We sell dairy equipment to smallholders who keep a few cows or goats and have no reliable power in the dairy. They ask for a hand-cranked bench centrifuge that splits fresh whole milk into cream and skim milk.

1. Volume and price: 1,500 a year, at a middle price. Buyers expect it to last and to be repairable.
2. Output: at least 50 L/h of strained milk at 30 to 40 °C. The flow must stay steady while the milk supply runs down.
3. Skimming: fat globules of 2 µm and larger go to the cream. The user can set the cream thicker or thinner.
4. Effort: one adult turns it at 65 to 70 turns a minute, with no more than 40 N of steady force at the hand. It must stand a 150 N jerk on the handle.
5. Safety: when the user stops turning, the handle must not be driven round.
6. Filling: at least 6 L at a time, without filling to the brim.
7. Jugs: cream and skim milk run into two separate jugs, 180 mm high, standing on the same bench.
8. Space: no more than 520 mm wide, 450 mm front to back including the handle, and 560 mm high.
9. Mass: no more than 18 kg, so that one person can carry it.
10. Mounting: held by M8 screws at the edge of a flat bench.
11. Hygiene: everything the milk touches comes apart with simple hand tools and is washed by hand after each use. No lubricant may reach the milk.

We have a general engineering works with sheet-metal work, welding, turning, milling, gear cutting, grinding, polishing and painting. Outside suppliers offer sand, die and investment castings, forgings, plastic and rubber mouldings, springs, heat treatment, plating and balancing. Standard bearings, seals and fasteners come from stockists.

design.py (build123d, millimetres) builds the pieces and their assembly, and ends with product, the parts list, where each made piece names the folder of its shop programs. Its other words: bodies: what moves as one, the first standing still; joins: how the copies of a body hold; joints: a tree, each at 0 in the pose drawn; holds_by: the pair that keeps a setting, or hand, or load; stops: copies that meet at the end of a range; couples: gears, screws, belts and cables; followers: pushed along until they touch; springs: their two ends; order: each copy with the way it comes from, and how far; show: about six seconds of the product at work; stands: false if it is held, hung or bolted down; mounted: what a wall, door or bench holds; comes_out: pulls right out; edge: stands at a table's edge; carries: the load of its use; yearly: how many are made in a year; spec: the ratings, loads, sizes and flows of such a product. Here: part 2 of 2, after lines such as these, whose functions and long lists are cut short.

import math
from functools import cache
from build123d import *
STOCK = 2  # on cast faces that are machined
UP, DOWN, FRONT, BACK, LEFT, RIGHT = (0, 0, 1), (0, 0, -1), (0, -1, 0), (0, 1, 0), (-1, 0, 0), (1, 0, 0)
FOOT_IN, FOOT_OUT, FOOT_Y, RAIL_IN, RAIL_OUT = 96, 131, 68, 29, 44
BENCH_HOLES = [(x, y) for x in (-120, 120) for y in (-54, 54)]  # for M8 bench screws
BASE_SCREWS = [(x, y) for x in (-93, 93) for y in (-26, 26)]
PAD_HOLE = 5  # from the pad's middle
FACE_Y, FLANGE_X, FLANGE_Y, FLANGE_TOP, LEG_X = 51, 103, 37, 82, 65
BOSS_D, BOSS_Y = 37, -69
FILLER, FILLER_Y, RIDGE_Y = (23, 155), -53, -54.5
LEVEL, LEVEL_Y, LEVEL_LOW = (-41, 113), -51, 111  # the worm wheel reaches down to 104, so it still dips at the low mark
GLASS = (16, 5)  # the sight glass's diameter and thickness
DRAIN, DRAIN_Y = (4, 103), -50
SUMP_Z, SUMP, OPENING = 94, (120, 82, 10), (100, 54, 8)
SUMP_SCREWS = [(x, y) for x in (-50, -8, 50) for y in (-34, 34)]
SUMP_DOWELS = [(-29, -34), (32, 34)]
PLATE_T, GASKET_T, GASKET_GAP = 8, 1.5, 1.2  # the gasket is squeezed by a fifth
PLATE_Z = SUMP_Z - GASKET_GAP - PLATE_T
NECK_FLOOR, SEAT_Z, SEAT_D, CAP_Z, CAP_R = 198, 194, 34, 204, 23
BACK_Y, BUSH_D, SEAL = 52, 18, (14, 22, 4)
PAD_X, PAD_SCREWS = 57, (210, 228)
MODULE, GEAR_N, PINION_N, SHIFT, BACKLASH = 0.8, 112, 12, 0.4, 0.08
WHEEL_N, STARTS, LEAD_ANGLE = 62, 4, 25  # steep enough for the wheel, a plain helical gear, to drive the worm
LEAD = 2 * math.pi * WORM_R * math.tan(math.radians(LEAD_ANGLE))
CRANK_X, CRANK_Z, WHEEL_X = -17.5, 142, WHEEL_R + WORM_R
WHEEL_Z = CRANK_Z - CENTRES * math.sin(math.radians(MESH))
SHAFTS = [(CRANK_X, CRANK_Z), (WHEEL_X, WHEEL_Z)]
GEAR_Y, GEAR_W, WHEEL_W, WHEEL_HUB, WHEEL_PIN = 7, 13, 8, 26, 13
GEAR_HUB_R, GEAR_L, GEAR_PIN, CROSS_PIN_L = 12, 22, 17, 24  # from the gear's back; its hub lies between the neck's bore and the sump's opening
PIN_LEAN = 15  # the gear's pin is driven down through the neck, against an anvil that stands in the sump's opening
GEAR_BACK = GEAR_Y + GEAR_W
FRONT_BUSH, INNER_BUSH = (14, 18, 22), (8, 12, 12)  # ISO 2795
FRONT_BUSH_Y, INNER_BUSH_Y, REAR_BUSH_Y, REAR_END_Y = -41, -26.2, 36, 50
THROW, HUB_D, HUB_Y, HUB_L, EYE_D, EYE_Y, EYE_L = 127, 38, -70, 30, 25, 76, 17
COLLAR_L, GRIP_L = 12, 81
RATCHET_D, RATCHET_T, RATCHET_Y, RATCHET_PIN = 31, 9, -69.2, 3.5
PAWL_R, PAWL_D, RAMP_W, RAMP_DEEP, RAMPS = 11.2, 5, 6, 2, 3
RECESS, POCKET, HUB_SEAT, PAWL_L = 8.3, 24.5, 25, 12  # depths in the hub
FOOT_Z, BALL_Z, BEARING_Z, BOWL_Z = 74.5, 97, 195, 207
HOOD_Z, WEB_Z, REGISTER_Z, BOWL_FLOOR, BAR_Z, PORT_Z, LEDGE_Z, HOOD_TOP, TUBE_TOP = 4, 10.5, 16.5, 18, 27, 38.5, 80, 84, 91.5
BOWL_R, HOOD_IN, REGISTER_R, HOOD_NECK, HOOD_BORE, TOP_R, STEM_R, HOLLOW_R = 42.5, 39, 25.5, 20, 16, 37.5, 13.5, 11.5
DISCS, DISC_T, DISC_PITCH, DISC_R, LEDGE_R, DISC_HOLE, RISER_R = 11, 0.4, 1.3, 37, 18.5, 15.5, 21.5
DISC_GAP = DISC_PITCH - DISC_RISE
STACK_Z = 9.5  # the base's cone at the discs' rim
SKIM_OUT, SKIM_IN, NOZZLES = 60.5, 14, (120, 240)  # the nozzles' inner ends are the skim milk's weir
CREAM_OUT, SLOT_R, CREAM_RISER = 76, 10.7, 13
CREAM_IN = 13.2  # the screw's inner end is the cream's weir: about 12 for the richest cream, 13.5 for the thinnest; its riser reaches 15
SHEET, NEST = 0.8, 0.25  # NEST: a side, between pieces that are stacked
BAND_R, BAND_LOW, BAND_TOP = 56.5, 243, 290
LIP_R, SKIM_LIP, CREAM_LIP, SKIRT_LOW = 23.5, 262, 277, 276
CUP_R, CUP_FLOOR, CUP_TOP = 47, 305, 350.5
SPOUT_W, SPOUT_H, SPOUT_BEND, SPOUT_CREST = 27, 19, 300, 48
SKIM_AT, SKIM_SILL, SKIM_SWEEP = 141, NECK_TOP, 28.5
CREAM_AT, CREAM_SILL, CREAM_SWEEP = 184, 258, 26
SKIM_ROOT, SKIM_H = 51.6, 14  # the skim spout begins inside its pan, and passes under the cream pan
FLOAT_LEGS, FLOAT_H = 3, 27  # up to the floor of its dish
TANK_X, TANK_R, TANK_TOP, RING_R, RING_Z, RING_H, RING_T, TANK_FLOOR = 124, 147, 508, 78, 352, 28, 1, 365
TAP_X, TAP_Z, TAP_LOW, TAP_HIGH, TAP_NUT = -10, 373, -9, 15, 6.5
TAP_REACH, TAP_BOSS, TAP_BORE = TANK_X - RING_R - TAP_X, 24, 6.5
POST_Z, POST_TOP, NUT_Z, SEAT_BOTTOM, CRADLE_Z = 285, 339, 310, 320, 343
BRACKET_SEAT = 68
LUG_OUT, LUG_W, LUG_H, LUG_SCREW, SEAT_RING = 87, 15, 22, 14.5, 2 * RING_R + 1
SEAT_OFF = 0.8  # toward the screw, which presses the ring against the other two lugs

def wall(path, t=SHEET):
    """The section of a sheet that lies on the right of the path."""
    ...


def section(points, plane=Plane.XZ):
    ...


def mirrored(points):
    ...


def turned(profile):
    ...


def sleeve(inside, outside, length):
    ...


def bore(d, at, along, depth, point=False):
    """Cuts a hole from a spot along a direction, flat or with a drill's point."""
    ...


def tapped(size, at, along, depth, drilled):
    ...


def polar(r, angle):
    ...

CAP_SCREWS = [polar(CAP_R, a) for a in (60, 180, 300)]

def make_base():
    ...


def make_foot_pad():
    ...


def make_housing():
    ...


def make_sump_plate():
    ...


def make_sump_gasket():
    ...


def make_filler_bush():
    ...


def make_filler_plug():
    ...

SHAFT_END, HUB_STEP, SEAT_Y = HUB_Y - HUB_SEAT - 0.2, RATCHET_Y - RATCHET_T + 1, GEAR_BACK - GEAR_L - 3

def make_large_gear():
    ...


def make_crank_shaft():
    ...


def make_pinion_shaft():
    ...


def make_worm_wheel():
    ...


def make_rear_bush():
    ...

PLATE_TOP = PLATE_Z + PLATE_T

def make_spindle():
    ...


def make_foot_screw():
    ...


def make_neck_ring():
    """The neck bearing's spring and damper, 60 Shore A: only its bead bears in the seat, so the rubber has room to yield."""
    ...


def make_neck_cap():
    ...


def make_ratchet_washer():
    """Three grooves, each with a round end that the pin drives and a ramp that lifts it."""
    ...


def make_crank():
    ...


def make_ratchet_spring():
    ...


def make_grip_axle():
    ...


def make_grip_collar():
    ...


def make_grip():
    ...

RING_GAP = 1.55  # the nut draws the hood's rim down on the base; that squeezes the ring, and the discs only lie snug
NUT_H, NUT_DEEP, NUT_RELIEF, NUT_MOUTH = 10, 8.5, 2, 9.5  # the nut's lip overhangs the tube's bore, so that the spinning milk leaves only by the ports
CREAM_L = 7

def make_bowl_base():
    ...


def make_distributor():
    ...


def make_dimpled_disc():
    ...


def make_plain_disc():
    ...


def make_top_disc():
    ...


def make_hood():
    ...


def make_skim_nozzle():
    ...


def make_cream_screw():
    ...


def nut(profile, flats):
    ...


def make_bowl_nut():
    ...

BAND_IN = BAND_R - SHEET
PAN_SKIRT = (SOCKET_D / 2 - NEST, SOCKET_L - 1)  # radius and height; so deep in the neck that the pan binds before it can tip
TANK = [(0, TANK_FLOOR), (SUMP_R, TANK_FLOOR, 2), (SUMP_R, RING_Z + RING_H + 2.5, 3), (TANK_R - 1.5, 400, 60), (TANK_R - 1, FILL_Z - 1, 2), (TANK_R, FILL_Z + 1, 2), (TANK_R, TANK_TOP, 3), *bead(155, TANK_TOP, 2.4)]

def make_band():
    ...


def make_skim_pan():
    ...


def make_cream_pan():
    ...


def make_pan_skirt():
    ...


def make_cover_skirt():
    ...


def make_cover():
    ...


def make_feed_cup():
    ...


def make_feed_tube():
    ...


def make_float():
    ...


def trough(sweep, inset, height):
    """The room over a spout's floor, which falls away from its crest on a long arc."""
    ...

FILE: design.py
def spout(sweep):
    top = SPOUT_BEND + SPOUT_H
    at = lambda r, a: (SPOUT_CREST + polar(r, 90 - a)[0], polar(r, 90 - a)[1] - SPOUT_BEND)
    with BuildPart() as part:
        add(trough(sweep, 0, 35))
        add(trough(sweep, SHEET, 40), mode=Mode.SUBTRACT)
        with BuildSketch(Plane.XZ) as side:
            with BuildLine():
                ThreePointArc(at(top, 0), at(top, sweep / 2), at(top, sweep))
                Polyline(at(top, sweep), at(SPOUT_BEND - 5, sweep), (20, -60), (20, SPOUT_H), at(top, 0))
            make_face()
            fillet(side.vertices().sort_by(Axis.X)[-1], 10)
        extrude(amount=SPOUT_W, both=True, mode=Mode.INTERSECT)
    return part.part

def make_skim_spout():
    with BuildPart() as part:
        add(spout(SKIM_SWEEP))
        split(bisect_by=Plane.YZ.offset(SKIM_ROOT))
        with Locations((BAND_R - 1, 0, SKIM_H - 1)):
            Box(10, 2 * SPOUT_W, SPOUT_H, align=(Align.MAX, Align.CENTER, Align.MIN), mode=Mode.SUBTRACT)
    return part.part


def make_cream_spout():
    with BuildPart() as part:
        add(spout(CREAM_SWEEP))
        Cylinder(BAND_IN - 0.1, 100, mode=Mode.SUBTRACT)
    return part.part


FLANGE_OFF = 0.4  # the band slides down behind the skim spout's flange
SPOUT_FLANGE = [(-18, -4, 1), (18, -4, 1), (18, SPOUT_H + 0.5, 1), (13.7, SPOUT_H + 0.5), (13.7, -0.4, 4), (-13.7, -0.4, 4), (-13.7, SPOUT_H + 0.5), (-11, SPOUT_H + 1.5), (-11, SPOUT_H + 7.5, 3.4), (-18, SPOUT_H + 7.5, 3.4)]


def make_spout_flange():
    with BuildPart() as flange:
        add(Pos(0, 0, -10) * sleeve(2 * BAND_R, 2 * (BAND_R + SHEET), 50))
        extrude(section(SPOUT_FLANGE, Plane.YZ), 70, dir=RIGHT, mode=Mode.INTERSECT)
    return flange.part


def make_tank():
    with BuildPart() as tank:
        add(turned(wall(TANK)))
        bore(10, (-60, 0, TAP_Z), LEFT, 19)
    return tank.part


def make_foot_ring():
    with BuildPart() as ring:
        add(sleeve(2 * (RING_R - RING_T), 2 * RING_R, RING_H))
        bore(10, (-60, 0, TAP_Z - RING_Z), LEFT, 20)
    return ring.part



TAP_SEAT, TAP_SHOULDER = TAP_LOW + 3, TAP_LOW - 0.5
TAP_END, TAP_HEAD = TAP_LOW - TAP_NUT + 0.5, TAP_HIGH + 1
TAP_SPRING, TAP_POCKET = (11.6, 15.6, TAP_SEAT - TAP_SHOULDER), 16  # 4.6 long when free: it draws the plug into its seat with 9 N
TAP_FLATS = 17  # on the nut, which seats on the plug's shoulder


def taper(z):
    """The plug's taper of 1:6."""
    return 6.5 + z / 12, z


TAPER = [taper(TAP_SEAT), taper(TAP_HIGH)]
TAP_PLUG = [(TAP_BORE / 2, TAP_END), (5, TAP_END, -0.6), (5, TAP_SHOULDER - 1.5), (4.3, TAP_SHOULDER - 1.5), (4.3, TAP_SHOULDER), (5.65, TAP_SHOULDER), (5.65, TAP_SEAT + 0.3), taper(TAP_SEAT + 0.3),
            taper(TAP_HEAD), (0, TAP_HEAD), (0, 6.2), (TAP_BORE / 2, 5)]  # M10x1
TAP_RING = [(5, 0, -0.5), (9.2, 0, -0.6), (9.2, TAP_NUT - 0.5, -0.3), (5, TAP_NUT - 0.5)]
TAP_PIPE = [(TAP_BORE / 2, TAP_BOSS - 12), (5, TAP_BOSS - 12, -0.6), (5, TAP_BOSS - 2), (4.3, TAP_BOSS - 2), (4.3, TAP_BOSS), (6.5, TAP_BOSS), (6.5, TAP_REACH - 4, 1), (8, TAP_REACH - 3), (8, TAP_REACH, -0.5),
            (4.9, TAP_REACH), (4.9, TAP_REACH + 2.2), (TAP_BORE / 2, TAP_REACH + 2.2)]  # M10x1 with an O-ring in its relief
TAP_LEAD_IN, LEAD_IN_ANGLE = 10.8, 30  # the body's mouth slides over that O-ring
STOP_LUG = 36  # degrees wide


def sector(start, end, inner, outer, z):
    with BuildPart() as part:
        revolve(section([(inner, z), (outer, z), (outer, z + 5), (inner, z + 5)]), Axis.Z, end - start)
    return Rot(0, 0, start) * part.part


def tap_casting(stock):
    with BuildPart() as body:
        add(Rot(0, 0, 180) * turned([(0, TAP_LOW - stock), (9.5, TAP_LOW - stock), (9.5, TAP_HIGH), (0, TAP_HIGH)]))
        add(Plane.YZ * turned([(0, 0), (6.5, 0), (6.5, TAP_BOSS + stock), (0, TAP_BOSS + stock)]))
        fillet([e for e in body.edges() if e.geom_type == GeomType.BSPLINE], 1.5)
        add(sector(0, STOP_LUG, 8.2, 9.45, TAP_HIGH - 1))
    return body.part


def make_tap_body():
    with BuildPart() as body:
        add(tap_casting(0))
        add(turned([(0, TAP_SEAT), *TAPER, (0, TAP_HIGH)]), mode=Mode.SUBTRACT)
        bore(TAP_POCKET, (0, 0, TAP_SEAT), DOWN, 5)
        for d, depth in ((TAP_BORE, TAP_BOSS), (9, 14.7), (10, 13), (10.2, 2)):
            bore(d, (TAP_BOSS, 0, 0), LEFT, depth)
        add(Plane((TAP_BOSS, 0, 0), z_dir=LEFT) * turned([(0, 0), (TAP_LEAD_IN / 2, 0), (TAP_LEAD_IN / 2 - 0.5, 0.5 / math.tan(math.radians(LEAD_IN_ANGLE))), (0, 1)]), mode=Mode.SUBTRACT)
    return body.part


def make_tap_pipe():
    return turned(TAP_PIPE)


def tap_lever():
    low = TAP_HEAD
    with BuildPart() as lever:
        extrude(section([(-7.5, low + 3), (7.5, low + 3), (10, low + 4, 2), (34, low + 4, 2), (34, low + 12, 2), (-5, low + 12, 2)], Plane.YZ), 5, both=True)
        fillet([e for e in lever.edges() if abs(e.center().X) > 4.9 and e.center().Z > low + 3.1], 1.2)
        add(turned([(0, low), (9.3, low), (9.3, low + 3.8, 1), (0, low + 3.8)]))
        add(sector(-90, STOP_LUG, 7.9, 10, low), mode=Mode.SUBTRACT)
    return lever.part


def make_tap_plug():
    with BuildPart() as plug:
        add([turned(TAP_PLUG), tap_lever()])
        bore(TAP_BORE, (0, 0, 0), FRONT, 10)
    return plug.part


def make_tap_nut():
    with BuildPart() as part:
        add(turned(TAP_RING))
        Box(TAP_FLATS, 20, 20, mode=Mode.INTERSECT)
    return part.part


# Tank support

POST = [(0, -14), (5, -14, -1), (5, -2.5), (3.9, -2.5), (3.9, 0), (9, 0, -0.5), (9, POST_TOP - POST_Z - 2, -1), (0, POST_TOP - POST_Z - 2)]  # M10 below, M18x1.5 above to set the tank's height
POST_FLATS, POST_KEY = 41, 8
POST_NUT = [(9, 0, -0.7), (POST_FLATS / 2, 0), (23.8, 1.8), (23.8, SEAT_BOTTOM - NUT_Z - 1.8), (POST_FLATS / 2, SEAT_BOTTOM - NUT_Z), (9, SEAT_BOTTOM - NUT_Z, -0.7)]
SEAT_H, SEAT_TAIL = CRADLE_Z - SEAT_BOTTOM, (52, 20)  # the tail lies over the bracket; it is held while the nut is locked
CRADLE_SCREWS = [polar(26, a) for a in (60, 180, 300)]


@cache
def bracket_casting():
    foot, top = PAD_X - STOCK, POST_Z + STOCK
    with BuildPart() as upright:
        extrude(section([(foot, 201), (BRACKET_SEAT + STOCK, 201, 3), (BRACKET_SEAT + STOCK, 220, 3), (TANK_X, top - 8), (TANK_X, top - 3), (100, top - 3, 3), (100, 307, 2.5), (64, 317, 2.5), (64, 238, 3), (foot, 238)]), 10, both=True, taper=2)
        fillet([e for e in upright.edges() if abs(e.center().Y) > 9 and e.center().X > foot + 1], 1.5)
    with BuildPart() as strut:
        extrude(section([(60, 213, 3), (TANK_X + 8, top - 6, 3), (TANK_X - 4, top - 2.5, 3), (TANK_X - 18, top - 3, 3), (60, 234, 3)]), 12.5, both=True, taper=2)
        fillet([e for e in strut.edges() if abs(e.center().Y) > 12], 2)
    with BuildPart() as bracket:
        add([upright.part, strut.part])
        add(Pos(TANK_X, 0) * turned([(0, top - 25), (7, top - 21, 5), (11, top - 7, 5), (11, top), (0, top + 0.4)]))
    return bracket.part


def make_bracket():
    with BuildPart() as bracket:
        add(bracket_casting())
        split(bisect_by=Plane.YZ.offset(PAD_X))
        bore(28, (TANK_X, 0, POST_Z), UP, 5)
        tapped(10, (TANK_X, 0, POST_Z), DOWN, 13.5, 16)
        for z in PAD_SCREWS:
            bore(6.6, (PAD_X, 0, z), RIGHT, 15)
            bore(12, (BRACKET_SEAT, 0, z), RIGHT, 30)
    return bracket.part


def make_post():
    top = POST[-1][1]
    with BuildPart() as post:
        add(turned(POST))
        bore(POST_KEY, (0, 0, top), DOWN, 11, True)
        with BuildSketch(Plane.XY.offset(top)):
            RegularPolygon(POST_KEY / 2, 6, major_radius=False)  # for the key that tightens it
        extrude(amount=-8, mode=Mode.SUBTRACT)
    return post.part


def make_post_nut():
    return nut(POST_NUT, POST_FLATS)


@cache
def seat_casting():
    top = SEAT_H + STOCK
    with BuildPart() as seat:
        add(turned([(0, -STOCK), (20.8, -STOCK), (21.1, 10, 1.5), (31.8, 10, 1), (32.2, top), (0, top)]))
        with BuildSketch(Plane.XY.offset(top)), Locations((-SEAT_TAIL[0] / 2, 0)):
            RectangleRounded(*SEAT_TAIL, 3)
        extrude(amount=-top - STOCK, taper=1.5)
    return seat.part


def make_cradle_seat():
    with BuildPart() as seat:
        add(seat_casting())
        split(bisect_by=Plane.XY)
        split(bisect_by=Plane.XY.offset(SEAT_H), keep=Keep.BOTTOM)
        Hole(9)
        for x, y in CRADLE_SCREWS:
            tapped(5, (x, y, SEAT_H), DOWN, 15, 17)
    return seat.part


@cache
def cradle_casting():
    deck = RING_Z - CRADLE_Z + STOCK
    with BuildPart() as arm:
        extrude(section([(20, -STOCK), (LUG_OUT, -STOCK), (LUG_OUT - 0.7, LUG_H + 5), (RING_R - 1.5, LUG_H + 5), (RING_R - 2, deck, 2), (20, deck)]), LUG_W, both=True)
        extrude(section(mirrored([(LUG_W / 2 + 0.4, -STOCK), (LUG_W / 2 - 0.4, LUG_H, 5)]), Plane.YZ), LUG_OUT + 1, dir=RIGHT, mode=Mode.INTERSECT)
    with BuildPart() as cradle:
        add(turned([(0, -STOCK), (34, -STOCK), (33.5, deck, 2), (0, deck)]))
        with PolarLocations(0, 3):
            add(arm.part)
    return cradle.part


def make_cradle():
    with BuildPart() as cradle:
        add(cradle_casting())
        split(bisect_by=Plane.XY)
        add(Pos(*polar(SEAT_OFF, 240), RING_Z - CRADLE_Z) * sleeve(SEAT_RING - 28, SEAT_RING, LUG_H), mode=Mode.SUBTRACT)
        for x, y in CRADLE_SCREWS:
            bore(5.5, (x, y, 0), UP, 15)
            bore(10, (x, y, 7), UP, 5)
        bore(5, (*polar(RING_R - 1, 240), LUG_SCREW), polar(1, 240), 12)
    return cradle.part


# Bought parts

def cap_screw(d, length):
    head, high, key = {4: (7, 4, 3), 5: (8.5, 5, 4), 6: (10, 6, 5), 8: (13, 8, 6)}[d]
    return socket([(0, -length), (d / 2, -length, -0.5), (d / 2, 0), (head / 2, 0), (head / 2, high, high / 7), (0, high)], key)


def button_screw(d, length):
    head, high, key = {5: (9.5, 2.75, 3), 8: (14, 4.4, 5)}[d]
    return socket([(0, -length), (d / 2, -length, -0.5), (d / 2, 0), (head / 2, 0), (head / 2, high / 4), (head / 3, high, key), (0, high)], key)


def socket(profile, key):
    with BuildPart() as screw:
        add(turned(profile))
        with BuildSketch(Plane.XY.offset(profile[-1][1])):
            RegularPolygon(key / 2, 6, major_radius=False)
        extrude(amount=-key * 0.6, mode=Mode.SUBTRACT)
    return screw.part


def dowel(d, length):
    return turned([(0, 0), (d / 2, 0, -d / 10), (d / 2, length, -d / 10), (0, length)])


def spring_pin(d, length):
    return sleeve(0.6 * d, d, length)  # drawn as it sits in its hole, without its slot


def forward(x, y, z):
    return Pos(x, y, z) * Rot(90, 0, 0)


def backward(x, y, z):
    return Pos(x, y, z) * Rot(-90, 0, 0)


if __name__ == "__main__":
    hub, bowl, tank, tap = forward(CRANK_X, HUB_Y, CRANK_Z), Pos(0, 0, BOWL_Z), Pos(TANK_X, 0), Pos(TAP_X, 0, TAP_Z)
    eye, ratchet = hub * Pos(0, -THROW, EYE_Y), forward(CRANK_X, RATCHET_Y, CRANK_Z)
    pawl = ratchet * Pos(0, -PAWL_R, RATCHET_T - RAMP_DEEP)
    skim, cream = Pos(0, 0, SKIM_SILL) * Rot(0, 0, SKIM_AT), Pos(0, 0, CREAM_SILL) * Rot(0, 0, CREAM_AT)
    stack = [bowl * Pos(0, 0, STACK_Z + DISC_GAP + k * DISC_PITCH) for k in range(DISCS)]
    pad, rear_bush, flange, dimpled, plain = make_foot_pad(), make_rear_bush(), make_spout_flange(), make_dimpled_disc(), make_plain_disc()
    assembly = Compound(children=[
        make_base(),  # Base-1
        *[Pos(x, y) * Rot(0, 0, 180 * (x < 0)) * Pos(-PAD_HOLE, 0) * pad for x, y in BENCH_HOLES],  # Foot pad

        make_housing(),  # Housing-1
        *[Pos(x, y, FLANGE_TOP) * cap_screw(8, 25) for x, y in BASE_SCREWS],  # Base screw
        Pos(0, 0, SUMP_Z - (GASKET_T + GASKET_GAP) / 2) * make_sump_gasket(),  # Sump gasket-1
        Pos(0, 0, PLATE_Z) * make_sump_plate(),  # Sump plate-1
        *[Pos(x, y, PLATE_Z) * Rot(180, 0, 0) * button_screw(5, 16) for x, y in SUMP_SCREWS],  # Sump screw, thread lock
        *[Pos(x, y, SUMP_Z - 7) * dowel(4, 14) for x, y in SUMP_DOWELS],  # Sump dowel
        forward(FILLER[0], FILLER_Y, FILLER[1]) * make_filler_bush(),  # Filler bush-1
        forward(FILLER[0], FILLER_Y - 6, FILLER[1]) * make_filler_plug(),  # Filler plug-1
        forward(LEVEL[0], LEVEL_Y + GLASS[1], LEVEL[1]) * sleeve(0, *GLASS),  # Level glass-1
        forward(DRAIN[0], DRAIN_Y, DRAIN[1]) * sleeve(6.4, 12, 1.6),  # Drain washer-1
        forward(DRAIN[0], DRAIN_Y - 1.6, DRAIN[1]) * cap_screw(6, 10),  # Drain plug-1
        forward(CRANK_X, FRONT_BUSH_Y, CRANK_Z) * sleeve(*FRONT_BUSH),  # Crank bush-1
        forward(WHEEL_X, INNER_BUSH_Y, WHEEL_Z) * sleeve(*INNER_BUSH),  # Pinion bush-1
        *[backward(x, 0, z) * rear_bush for x, z in SHAFTS],  # Rear bush
        backward(CRANK_X, BOSS_Y + 0.5, CRANK_Z) * sleeve(*SEAL),  # Shaft seal-1
        backward(CRANK_X, 0, CRANK_Z) * make_crank_shaft(),  # Crank shaft-1
        forward(CRANK_X, GEAR_BACK, CRANK_Z) * make_large_gear(),  # Large gear-1
        Pos(CRANK_X, GEAR_BACK - GEAR_PIN, CRANK_Z) * Rot(0, PIN_LEAN, 0) * Pos(0, 0, -CROSS_PIN_L / 2) * spring_pin(4, CROSS_PIN_L),  # Cross pin-1
        backward(WHEEL_X, 0, WHEEL_Z) * make_pinion_shaft(),  # Pinion shaft-1
        forward(WHEEL_X, 0, WHEEL_Z) * make_worm_wheel(),  # Worm wheel-1
        Pos(WHEEL_X, -WHEEL_PIN, WHEEL_Z - 8) * spring_pin(3, 16),  # Wheel pin-1
        make_foot_screw(),  # Foot screw-1
        Pos(0, 0, PLATE_Z - 1.3) * sleeve(8, 16, 1.3),  # Foot seal-1

        Pos(0, 0, PLATE_Z - 1.3 - 6.8) * nut([(4, 0), (6.5, 0), (7.6, 0.6), (7.6, 6.2), (6.5, 6.8), (4, 6.8)], 13),  # Foot lock nut-1
        Pos(0, 0, BALL_Z) * Sphere(2.5),  # Foot ball-1
        make_spindle(),  # Spindle-1
        Pos(0, 0, SEAT_Z) * make_neck_ring(),  # Neck ring-1
        Pos(0, 0, BEARING_Z) * sleeve(10, 15.1, 8),  # Bearing inner ring-1
        Pos(0, 0, BEARING_Z) * sleeve(15.3, 26, 8),  # Bearing outer ring-1
        Pos(0, 0, CAP_Z) * make_neck_cap(),  # Neck cap-1
        *[Pos(x, y, CAP_Z + 3) * cap_screw(4, 10) for x, y in CAP_SCREWS],  # Cap screw, thread lock
        ratchet * make_ratchet_washer(),  # Ratchet washer-1
        ratchet * Pos(-CROSS_PIN_L / 2, 0, RATCHET_PIN) * Rot(0, 90, 0) * spring_pin(4, CROSS_PIN_L),  # Cross pin-2
        pawl * dowel(PAWL_D, PAWL_L),  # Ratchet pin-1
        pawl * Pos(0, 0, PAWL_L) * make_ratchet_spring(),  # Ratchet spring-1
        hub * make_crank(),  # Crank-1
        forward(CRANK_X, SHAFT_END, CRANK_Z) * sleeve(8.4, 16, 1.6),  # Crank washer-1
        forward(CRANK_X, SHAFT_END - 1.6, CRANK_Z) * button_screw(8, 12),  # Crank screw, thread lock-1
        eye * make_grip_collar(),  # Grip collar-1
        eye * make_grip_axle(),  # Grip axle-1
        eye * Pos(0, 0, COLLAR_L + 0.3) * make_grip(),  # Grip-1
        bowl * make_bowl_base(),  # Bowl base-1
        bowl * Pos(-8, 0, BAR_Z) * Rot(0, 90, 0) * dowel(3, 16),  # Cross bar-1
        bowl * Pos(0, 0, HOOD_Z + RING_GAP / 2) * Torus(HOOD_IN + 1, 1),  # Bowl ring-1
        bowl * make_distributor(),  # Distributor-1
        *[place * dimpled for place in stack[::2]],  # Dimpled disc
        *[place * plain for place in stack[1::2]],  # Plain disc
        bowl * make_top_disc(),  # Top disc-1
        bowl * make_hood(),  # Hood-1
        *[bowl * Rot(0, 0, a) * Pos(SKIM_IN, 0, SKIM_OUT) * Rot(0, 90, 0) * make_skim_nozzle() for a in NOZZLES],  # Skim nozzle
        bowl * Pos(CREAM_IN, 0, CREAM_OUT) * Rot(0, 90, 0) * make_cream_screw(),  # Cream screw-1
        bowl * Pos(0, 0, HOOD_TOP) * make_bowl_nut(),  # Bowl nut-1
        make_skim_pan(),  # Skim pan-1
        Pos(0, 0, SKIM_SILL - PAN_SKIRT[1]) * make_pan_skirt(),  # Pan skirt-1
        skim * make_skim_spout(),  # Skim spout-1
        skim * Pos(FLANGE_OFF, 0) * flange,  # Spout flange-1
        make_band(),  # Band-1
        make_cream_pan(),  # Cream pan-1
        cream * make_cream_spout(),  # Cream spout-1
        cream * flange,  # Spout flange-2
        make_cover(),  # Cover-1
        Pos(0, 0, SKIRT_LOW) * make_cover_skirt(),  # Cover skirt-1
        make_feed_cup(),  # Feed cup-1
        Pos(0, 0, CUP_FLOOR) * make_feed_tube(),  # Feed tube-1
        Pos(0, 0, CUP_FLOOR + SHEET + FLOAT_LEGS) * make_float(),  # Float-1
        make_bracket(),  # Bracket-1
        *[Pos(BRACKET_SEAT, 0, z) * Rot(0, 90, 0) * cap_screw(6, 20) for z in PAD_SCREWS],  # Bracket screw
        tank * Pos(0, 0, POST_Z) * sleeve(10.5, 20, 2),  # Post washer-1
        tank * Pos(0, 0, POST_Z + 2) * make_post(),  # Post-1
        tank * Pos(0, 0, NUT_Z) * make_post_nut(),  # Post nut-1
        tank * Pos(0, 0, SEAT_BOTTOM) * make_cradle_seat(),  # Cradle seat-1
        tank * Pos(0, 0, CRADLE_Z) * make_cradle(),  # Cradle-1
        *[tank * Pos(x, y, CRADLE_Z + 7) * cap_screw(5, 16) for x, y in CRADLE_SCREWS],  # Cradle screw
        tank * Rot(0, 0, 240) * Pos(RING_R + 8, 0, CRADLE_Z + LUG_SCREW) * Rot(0, 90, 0) * socket([(0, -8), (2.5, -8, -0.6), (2.5, 0), (0, 0)], 2.5),  # Tank screw-1
        tank * make_tank(),  # Tank-1
        tank * Pos(0, 0, RING_Z) * make_foot_ring(),  # Foot ring-1
        tap * Rot(0, 90, 0) * make_tap_pipe(),  # Tap pipe-1
        tap * Rot(0, 90, 0) * Pos(0, 0, TAP_BOSS - 1) * Torus(4.7, 0.5),  # Pipe ring-1
        tap * make_tap_body(),  # Tap body-1
        tap * make_tap_plug(),  # Tap plug-1
        tap * Pos(0, 0, TAP_SHOULDER) * sleeve(*TAP_SPRING),  # Tap spring-1
        tap * Pos(0, 0, TAP_LOW - TAP_NUT) * Rot(0, 0, 135) * make_tap_nut(),  # Tap nut-1
    ])


def made(name, material, finish, **more):
    return {name: {"folder": name.lower().replace(" ", "_"), "material": material, "finish": finish, **more}}


def thread(male, d, pitch, start, end):
    return {"male": male, "d": d, "pitch": pitch, "from": start, "to": end}


def axial(male, d, pitch, start, end):
    return thread(male, d, pitch, [0, 0, start], [0, 0, end])


def copies(name, count):
    return [f"{name}-{k + 1}" for k in range(count)]


def put(names, way=None, travel=40, **more):
    return {"put": [names] if isinstance(names, str) else names, **({"from": way, "travel": travel} if way else {}), **more}


GREEN, STEEL, IRON, INOX, FREE = "#92c8a8 paint", "polished stainless steel", "cast iron", "stainless steel 304", "free-cutting steel 11SMnPb30"
BARE = "stainless steel"
A2 = {"material": INOX, "finish": BARE}
DISC_STACK = [f"{('Dimpled', 'Plain')[k % 2]} disc-{k // 2 + 1}" for k in range(DISCS)]
BOWL_FILLING = ["Bowl ring-1", "Distributor-1", *DISC_STACK, "Top disc-1"]
FLOAT_LIFT = TAP_Z + TAP_LOW - TAP_NUT - CUP_FLOOR - SHEET - FLOAT_H
PIN_WAY = [math.sin(math.radians(PIN_LEAN)), 0, math.cos(math.radians(PIN_LEAN))]
CRANK_AXIS, PAWL_Y = [CRANK_X, HUB_Y, CRANK_Z], RATCHET_Y - RATCHET_T + RAMP_DEEP - PAWL_L

product = {
    "name": "Hand-cranked cream separator",
    "yearly": 1500,
    "pieces": {
        **made("Base", IRON, GREEN),
        **made("Foot pad", "rubber NBR", "black rubber"),
        **made("Housing", IRON, GREEN),
        **made("Sump gasket", "rubber NBR", "black rubber"),
        **made("Sump plate", "mild steel S235", GREEN, threads=[axial(False, 8, 1, 0, PLATE_T)]),
        **made("Filler bush", FREE, "nickel", threads=[axial(False, 10, 1, -8, 6)]),
        **made("Filler plug", FREE, GREEN, threads=[axial(True, 10, 1, -12, -2)]),
        **made("Rear bush", "phosphor bronze", "bronze"),
        **made("Crank shaft", "alloy steel 42CrMo4", "steel"),
        **made("Large gear", "alloy steel 42CrMo4", "steel"),
        **made("Pinion shaft", "case-hardening steel 16MnCr5", "steel"),
        **made("Worm wheel", "phosphor bronze", "bronze"),
        **made("Spindle", "stainless steel 420", "steel"),
        **made("Foot screw", "phosphor bronze", "bronze", threads=[axial(True, 8, 1, FOOT_Z, PLATE_TOP)]),
        **made("Neck ring", "rubber NBR", "black rubber"),
        **made("Neck cap", FREE, "zinc steel"),
        **made("Ratchet washer", "case-hardening steel 16MnCr5", "steel"),
        **made("Ratchet spring", "spring steel", "steel"),
        **made("Crank", "ductile iron", GREEN),
        **made("Grip collar", FREE, "nickel"),
        **made("Grip axle", FREE, "blackened steel"),
        **made("Grip", "bakelite", "#1e1e20 plastic"),
        **made("Bowl base", INOX, BARE, threads=[axial(True, 16, 1, HOOD_TOP + 1.3, TUBE_TOP)]),
        **made("Distributor", INOX, STEEL),
        **made("Dimpled disc", INOX, STEEL),
        **made("Plain disc", INOX, STEEL),
        **made("Top disc", INOX, STEEL),
        **made("Hood", INOX, STEEL, threads=[thread(False, 6, 0.75, [HOOD_BORE, 0, CREAM_OUT], [HOOD_NECK, 0, CREAM_OUT])]),
        **made("Skim nozzle", INOX, BARE),
        **made("Cream screw", "stainless steel 316", BARE, threads=[axial(True, 6, 0.75, 0, CREAM_L)]),
        **made("Bowl nut", "phosphor bronze", "tin", threads=[axial(False, 16, 1, 0, NUT_DEEP - NUT_RELIEF)]),
        **{name: piece for part in ("Band", "Skim pan", "Skim spout", "Cream spout", "Spout flange", "Cream pan", "Cover", "Feed cup", "Tank", "Foot ring") for name, piece in made(part, INOX, STEEL).items()},
        **made("Pan skirt", INOX, STEEL),
        **made("Cover skirt", INOX, STEEL),
        **made("Feed tube", INOX, BARE),
        **made("Float", "PP", "white plastic"),
        **made("Tap pipe", INOX, STEEL, threads=[axial(True, 10, 1, TAP_BOSS - 12, TAP_BOSS - 2)]),
        **made("Tap body", INOX, STEEL, threads=[thread(False, 10, 1, [TAP_BOSS - 2, 0, 0], [TAP_BOSS - 13, 0, 0])]),
        **made("Tap plug", "stainless steel 316", STEEL, threads=[axial(True, 10, 1, TAP_END, TAP_SHOULDER - 1.5)]),
        **made("Tap nut", INOX, STEEL, threads=[axial(False, 10, 1, 0, TAP_NUT - 0.5)]),
        **made("Bracket", IRON, GREEN, threads=[thread(False, 10, 1.5, [TANK_X, 0, POST_Z], [TANK_X, 0, POST_Z - 13.5])]),
        **made("Post", FREE, "blackened steel", threads=[axial(True, 10, 1.5, -14, -2.5), axial(True, 18, 1.5, 20, POST_TOP - POST_Z - 2)]),
        **made("Post nut", FREE, "blackened steel", threads=[axial(False, 18, 1.5, 0, SEAT_BOTTOM - NUT_Z)]),
        **made("Cradle seat", IRON, "#2b2b2d paint", threads=[axial(False, 18, 1.5, 0, SEAT_H)]),
        **made("Cradle", IRON, GREEN),
        "Base screw": {"bought": "ISO4762 M8x25", "finish": "zinc steel"},
        "Sump screw, thread lock": {"bought": "ISO7380 M5x16"},
        "Sump dowel": {"bought": "ISO2338 4x14"},
        "Level glass": {"bought": "press-in oil sight glass 16x5, clear acrylic with a rubber-covered rim", "material": "acrylic plastic", "finish": "#d5dedb plastic"},  # drawn as a plain disc
        "Drain washer": {"bought": "NYLON M6", "finish": "dark grey plastic"},
        "Drain plug": {"bought": "ISO4762 M6x10", "finish": "zinc steel"},
        "Crank bush": {"bought": "sintered bronze bush ISO 2795 14x18x22", "material": "sintered bronze", "finish": "bronze"},
        "Pinion bush": {"bought": "sintered bronze bush ISO 2795 8x12x12", "material": "sintered bronze", "finish": "bronze"},
        "Shaft seal": {"bought": "rotary shaft seal NBR 14x22x4", "material": "rubber NBR", "finish": "black rubber"},
        "Cross pin": {"bought": f"slotted spring pin ISO 8752 4x{CROSS_PIN_L}", "material": "spring steel", "finish": "blackened steel"},
        "Wheel pin": {"bought": "slotted spring pin ISO 8752 3x16", "material": "spring steel", "finish": "blackened steel"},
        "Foot seal": {"bought": "thread-sealing washer M8, steel with a bonded NBR lip, 16x1.3", "material": "mild steel S235", "finish": "zinc steel"},
        "Foot lock nut": {"bought": "ISO4032 M8x1"},
        "Foot ball": {"bought": "BALL 5", "material": "stainless steel 420"},
        "Bearing inner ring": {"bought": "BEARING 6000"},  # one sealed and greased bearing, drawn as two plain rings
        "Bearing outer ring": {"bought": "BEARING 6000"},
        "Cap screw, thread lock": {"bought": "ISO4762 M4x10", **A2},
        "Ratchet pin": {"bought": "hardened dowel pin ISO 8734 5x12", "material": "bearing steel 100Cr6", "finish": "steel"},
        "Crank washer": {"bought": "ISO7089 M8", "finish": "blackened steel"},
        "Crank screw, thread lock": {"bought": "ISO7380 M8x12", "finish": "zinc steel"},
        "Cross bar": {"bought": "ISO2338 3x16", "material": INOX},
        "Bowl ring": {"bought": "ORING 78x2", "material": "silicone"},
        "Pipe ring": {"bought": "ORING 8.5x1", "material": "silicone"},
        "Tap spring": {"bought": "crest-to-crest wave spring for a 16 bore, free length 4.6, 8.4 N/mm", "material": "stainless spring steel 301", "finish": BARE},  # drawn as a plain ring
        "Bracket screw": {"bought": "ISO4762 M6x20", **A2},
        "Post washer": {"bought": "ISO7089 M10", "finish": "zinc steel"},
        "Cradle screw": {"bought": "ISO4762 M5x16"},
        "Tank screw": {"bought": "ISO4026 M5x8", "finish": "zinc steel"},
    },
    "bodies": {
        "frame": ["Base-1"],  # the foot screw (bowl height, 1 up or down) and the cradle seat (tank height, 1 down to 3 up) are settings, drawn set and locked by their nuts
        "shaft": ["Crank shaft-1", "Large gear-1", *copies("Cross pin", 2), "Ratchet washer-1", "Crank washer-1", "Crank screw, thread lock-1"],
        "handle": ["Crank-1", "Grip collar-1", "Grip axle-1", "Ratchet spring-1"],
        "pawl": ["Ratchet pin-1"],
        "grip": ["Grip-1"],
        "wheel": ["Pinion shaft-1", "Worm wheel-1", "Wheel pin-1"],
        "bowl": ["Spindle-1", "Bearing inner ring-1", "Bowl base-1", "Cross bar-1", *BOWL_FILLING, "Hood-1", *copies("Skim nozzle", 2), "Bowl nut-1"],
        "regulator": ["Cream screw-1"],
        "plug": ["Tap plug-1", "Tap spring-1", "Tap nut-1"],
        "float": ["Float-1"],
    },
    "joins": [
        *[[pad, "Base-1", "glue"] for pad in copies("Foot pad", 4)],
        *[[name, "Housing-1", "press"] for name in ("Crank bush-1", "Pinion bush-1", "Shaft seal-1", "Neck ring-1", "Level glass-1")],
        *[[name, "Housing-1", "glue"] for name in (*copies("Sump dowel", 2), *copies("Rear bush", 2), "Filler bush-1")],  # retaining compound, which also keeps the oil in
        ["Bearing outer ring-1", "Neck ring-1", "press"], ["Bearing inner ring-1", "Spindle-1", "press"],
        ["Cross pin-1", "Crank shaft-1", "press"], ["Cross pin-2", "Crank shaft-1", "press"], ["Wheel pin-1", "Pinion shaft-1", "press"],
        ["Grip axle-1", "Crank-1", "press"], *[[name, "Hood-1", "press"] for name in copies("Skim nozzle", 2)],
        ["Bowl base-1", "Spindle-1", "rests"],  # on the cone; the bowl's cross bar lies in the spindle's slot, which drives it
        # TIG welds, blended smooth; the cross bar's also seal its hole
        ["Pan skirt-1", "Skim pan-1", "weld"], ["Skim spout-1", "Skim pan-1", "weld"], ["Spout flange-1", "Skim spout-1", "weld"],
        *[[name, "Band-1", "weld"] for name in ("Cream pan-1", "Cream spout-1", "Spout flange-2")], ["Cream spout-1", "Cream pan-1", "weld"],
        ["Feed tube-1", "Feed cup-1", "weld"], ["Feed cup-1", "Cover-1", "weld"], ["Cover skirt-1", "Cover-1", "weld"], ["Cross bar-1", "Bowl base-1", "weld"],
        ["Foot ring-1", "Tank-1", "weld"], ["Tap pipe-1", "Tank-1", "weld"],  # with the tap screwed tight and upright
        ["Skim pan-1", "Housing-1", "rests"], ["Cream pan-1", "Skim pan-1", "rests"], ["Cover-1", "Band-1", "rests"],
    ],
    "joints": [
        {"name": "crank", "type": "hinge", "on": "frame", "moves": "shaft", "at": CRANK_AXIS, "axis": BACK, "holds_by": "hand"},
        # the handle runs free only backward; forward, the pin drives the square end of a groove
        {"name": "freewheel", "type": "hinge", "on": "shaft", "moves": "handle", "at": CRANK_AXIS, "axis": FRONT, "holds_by": "hand"},
        {"name": "pawl", "type": "slide", "on": "handle", "moves": "pawl", "at": [CRANK_X, PAWL_Y, CRANK_Z - PAWL_R], "axis": FRONT, "range": [0, RAMP_DEEP]},
        {"name": "grip", "type": "hinge", "on": "handle", "moves": "grip", "at": [CRANK_X, HUB_Y - EYE_Y - 50, CRANK_Z - THROW], "axis": BACK},
        {"name": "wheel", "type": "hinge", "on": "frame", "moves": "wheel", "at": [WHEEL_X, 0, WHEEL_Z], "axis": BACK},
        {"name": "bowl", "type": "hinge", "on": "frame", "moves": "bowl", "at": [0, 0, BEARING_Z], "axis": UP},  # the rubber neck ring also lets the bowl sway and centre itself
        {"name": "cream screw", "type": "screw", "on": "bowl", "moves": "regulator", "at": [CREAM_IN, 0, BOWL_Z + CREAM_OUT], "axis": RIGHT, "pitch": 0.75, "range": [-900, 3260], "comes_out": True},
        {"name": "tap", "type": "hinge", "on": "frame", "moves": "plug", "at": [TAP_X, 0, TAP_Z], "axis": UP, "range": [0, 90], "holds_by": ["Tap spring-1", "Tap body-1"]},  # most of the friction is in the taper
        {"name": "float", "type": "slide", "on": "frame", "moves": "float", "at": [0, 0, CUP_FLOOR + 10], "axis": UP, "range": [0, FLOAT_LIFT], "holds_by": "load"},
    ],
    "stops": [
        {"joint": "tap", "at": 0, "between": ["Tap plug-1", "Tap body-1"]}, {"joint": "tap", "at": 90, "between": ["Tap plug-1", "Tap body-1"]},
        {"joint": "float", "at": 0, "between": ["Float-1", "Feed cup-1"]}, {"joint": "float", "at": FLOAT_LIFT, "between": ["Float-1", "Tap nut-1"]},
    ],
    "couples": [
        {"follows": "wheel", "drive": "crank", "ratio": -GEAR_N / PINION_N, "between": ["Pinion shaft-1", "Large gear-1"]},
        {"follows": "bowl", "drive": "wheel", "ratio": -WHEEL_N / STARTS, "between": ["Spindle-1", "Worm wheel-1"]},
    ],

    "followers": [{"joint": "pawl", "between": ["Ratchet pin-1", "Ratchet washer-1"], "toward": -1}],
    "springs": [{"copy": "Ratchet spring-1", "from": ["pawl", [CRANK_X, PAWL_Y, CRANK_Z - PAWL_R]], "to": ["handle", [CRANK_X, HUB_Y - POCKET, CRANK_Z - PAWL_R]]}],
    "order": [
        put("Base-1"), put(copies("Foot pad", 4), DOWN, 10),
        {"group": "gearbox", "steps": [
            put("Housing-1"), put(["Crank bush-1", "Filler bush-1"], FRONT), put("Pinion bush-1", BACK, 100), put(copies("Sump dowel", 2), DOWN), put("Neck ring-1", UP, 60),
            put("Large gear-1", path=[[15, 0, 0], [0, 0, -130]]), put("Crank shaft-1", BACK, 160),
            put("Worm wheel-1", path=[[-12, 2, -12], [0, 0, -90]]), put("Pinion shaft-1", BACK, 100), put(copies("Rear bush", 2), BACK),
            put("Cross pin-1", PIN_WAY, 125), put("Wheel pin-1", DOWN, 80), put("Shaft seal-1", FRONT),  # the pins once both ends are borne; the seal over a sleeve
            put("Spindle-1", UP, 160, lead=LEAD, at=[0, 0, WHEEL_Z]), put(["Bearing inner ring-1", "Bearing outer ring-1"], UP, 60), put("Neck cap-1", UP, 50), put(copies("Cap screw, thread lock", 3), UP, 50),
            {"group": "sump", "steps": [put("Sump plate-1"), put("Foot screw-1", UP), put("Foot ball-1", UP, 20), put("Foot seal-1", DOWN), put("Foot lock nut-1", DOWN)]},
            put("Sump gasket-1", DOWN), put("@sump", DOWN, 50), put(copies("Sump screw, thread lock", 6), DOWN),
            put(["Level glass-1", "Drain washer-1"], FRONT), put(["Drain plug-1", "Filler plug-1"], FRONT)]},
        put("@gearbox", UP), put(copies("Base screw", 4), UP),
        put("Bracket-1", RIGHT), put(copies("Bracket screw", 2), RIGHT, 60), put("Post washer-1", UP), put("Post-1", UP), put("Post nut-1", UP), put("Cradle seat-1", UP), put("Cradle-1", UP), put(copies("Cradle screw", 3), UP),
        put("Ratchet washer-1", FRONT), put("Cross pin-2", LEFT),
        {"group": "handle", "steps": [put("Crank-1"), put("Grip collar-1", FRONT), put("Grip-1", FRONT), put("Grip axle-1", FRONT, 120), put("Ratchet spring-1", BACK), put("Ratchet pin-1", BACK)]},
        put("@handle", FRONT), put("Crank washer-1", FRONT), put("Crank screw, thread lock-1", FRONT),
        {"group": "bowl", "steps": [put("Bowl base-1"), put("Cross bar-1", RIGHT), *[put(name, UP, 95) for name in BOWL_FILLING],
                                    {"group": "hood", "steps": [put("Hood-1"), *[put(f"Skim nozzle-{k + 1}", [*polar(1, a), 0], 15) for k, a in enumerate(NOZZLES)], put("Cream screw-1", RIGHT, 15)]},
                                    put("@hood", UP, 95), put("Bowl nut-1", UP)]},
        # each bowl is balanced as a keyed set to G6.3 in two planes, by grinding the base's rim and the hood's top; those spots differ from bowl to bowl and aren't drawn
        put("@bowl", UP),
        {"group": "skim", "steps": [put("Skim pan-1"), put("Pan skirt-1", DOWN),
                                    {"group": "skim spout", "steps": [put("Skim spout-1"), put("Spout flange-1", [*polar(-1, SKIM_AT), 0], 15)]}, put("@skim spout", [*polar(1, SKIM_AT), 0])]},
        put("@skim", UP, 90),
        {"group": "cream", "steps": [put("Band-1"), put("Cream pan-1", UP), put("Spout flange-2", [*polar(1, CREAM_AT), 0]), put("Cream spout-1", [*polar(1, CREAM_AT), 0])]},
        put("@cream", UP, 70),
        {"group": "cup", "steps": [put("Feed cup-1"), put("Feed tube-1", DOWN), put("Cover-1", DOWN), put("Cover skirt-1", DOWN)]},
        put("@cup", UP), put("Float-1", UP, 50),
        {"group": "tank", "steps": [put("Tank-1"), put("Foot ring-1", DOWN), put("Tap pipe-1", LEFT), put("Pipe ring-1", LEFT),
                                    # the tap is spun on with its lever open, not pushed on
                                    {"group": "tap", "steps": [put("Tap body-1"), put("Tap plug-1", UP), put("Tap spring-1", DOWN), put("Tap nut-1", DOWN)]}, put("@tap", LEFT)]},
        put("@tank", UP), put("Tank screw-1", [*polar(1, 240), 0], 15),
    ],

    "show": [
        {"move": {"crank": 360}, "seconds": 1.5},
        {"move": {"crank": 720, "tap": 90}, "seconds": 1, "steady": True},
        {"move": {"crank": 1440, "float": FLOAT_LIFT - 2}, "seconds": 2, "steady": True},
        {"move": {"crank": 1800, "freewheel": 360, "tap": 0, "float": 0}, "seconds": 1.5},
    ],
    "carries": [{"on": ["Tank-1"], "newtons": 90}],
    "spec": {
        "size": [None, None, TANK_TOP], "grams": 16000, "rpm": 10000,
        "work": [{"drive": "crank", "by": "hand", "out": "bowl", "travel": 360 * GEAR_N / PINION_N * WHEEL_N / STARTS, "newtons": 20}],
        "loads": [{"joint": "crank", "newton_metres": 25}, {"on": "Tank-1", "newtons": 90, "way": DOWN}, {"in": "Hood-1", "bar": 9}],
        # the milk's way to the feed cup; from there on it falls, is spun apart and runs off in open pans and spouts
        "flows": [{"of": "milk", "bar": 0.015, "in": [TANK_X - RING_R, 0, TAP_Z], "out": [TAP_X, 0, TAP_Z + TAP_LOW - 2], "open": {"tap": 90}, "shut": {"tap": 0}, "bore": TAP_BORE}],
    },
    "stands": False,  # it stands by itself when idle, but is cranked only when screwed down
    "edge": [0, -1, FOOT_Y + 4],  # screwed down at the bench's edge, so that the hand clears it
    "mounted": ["Base-1"],
}
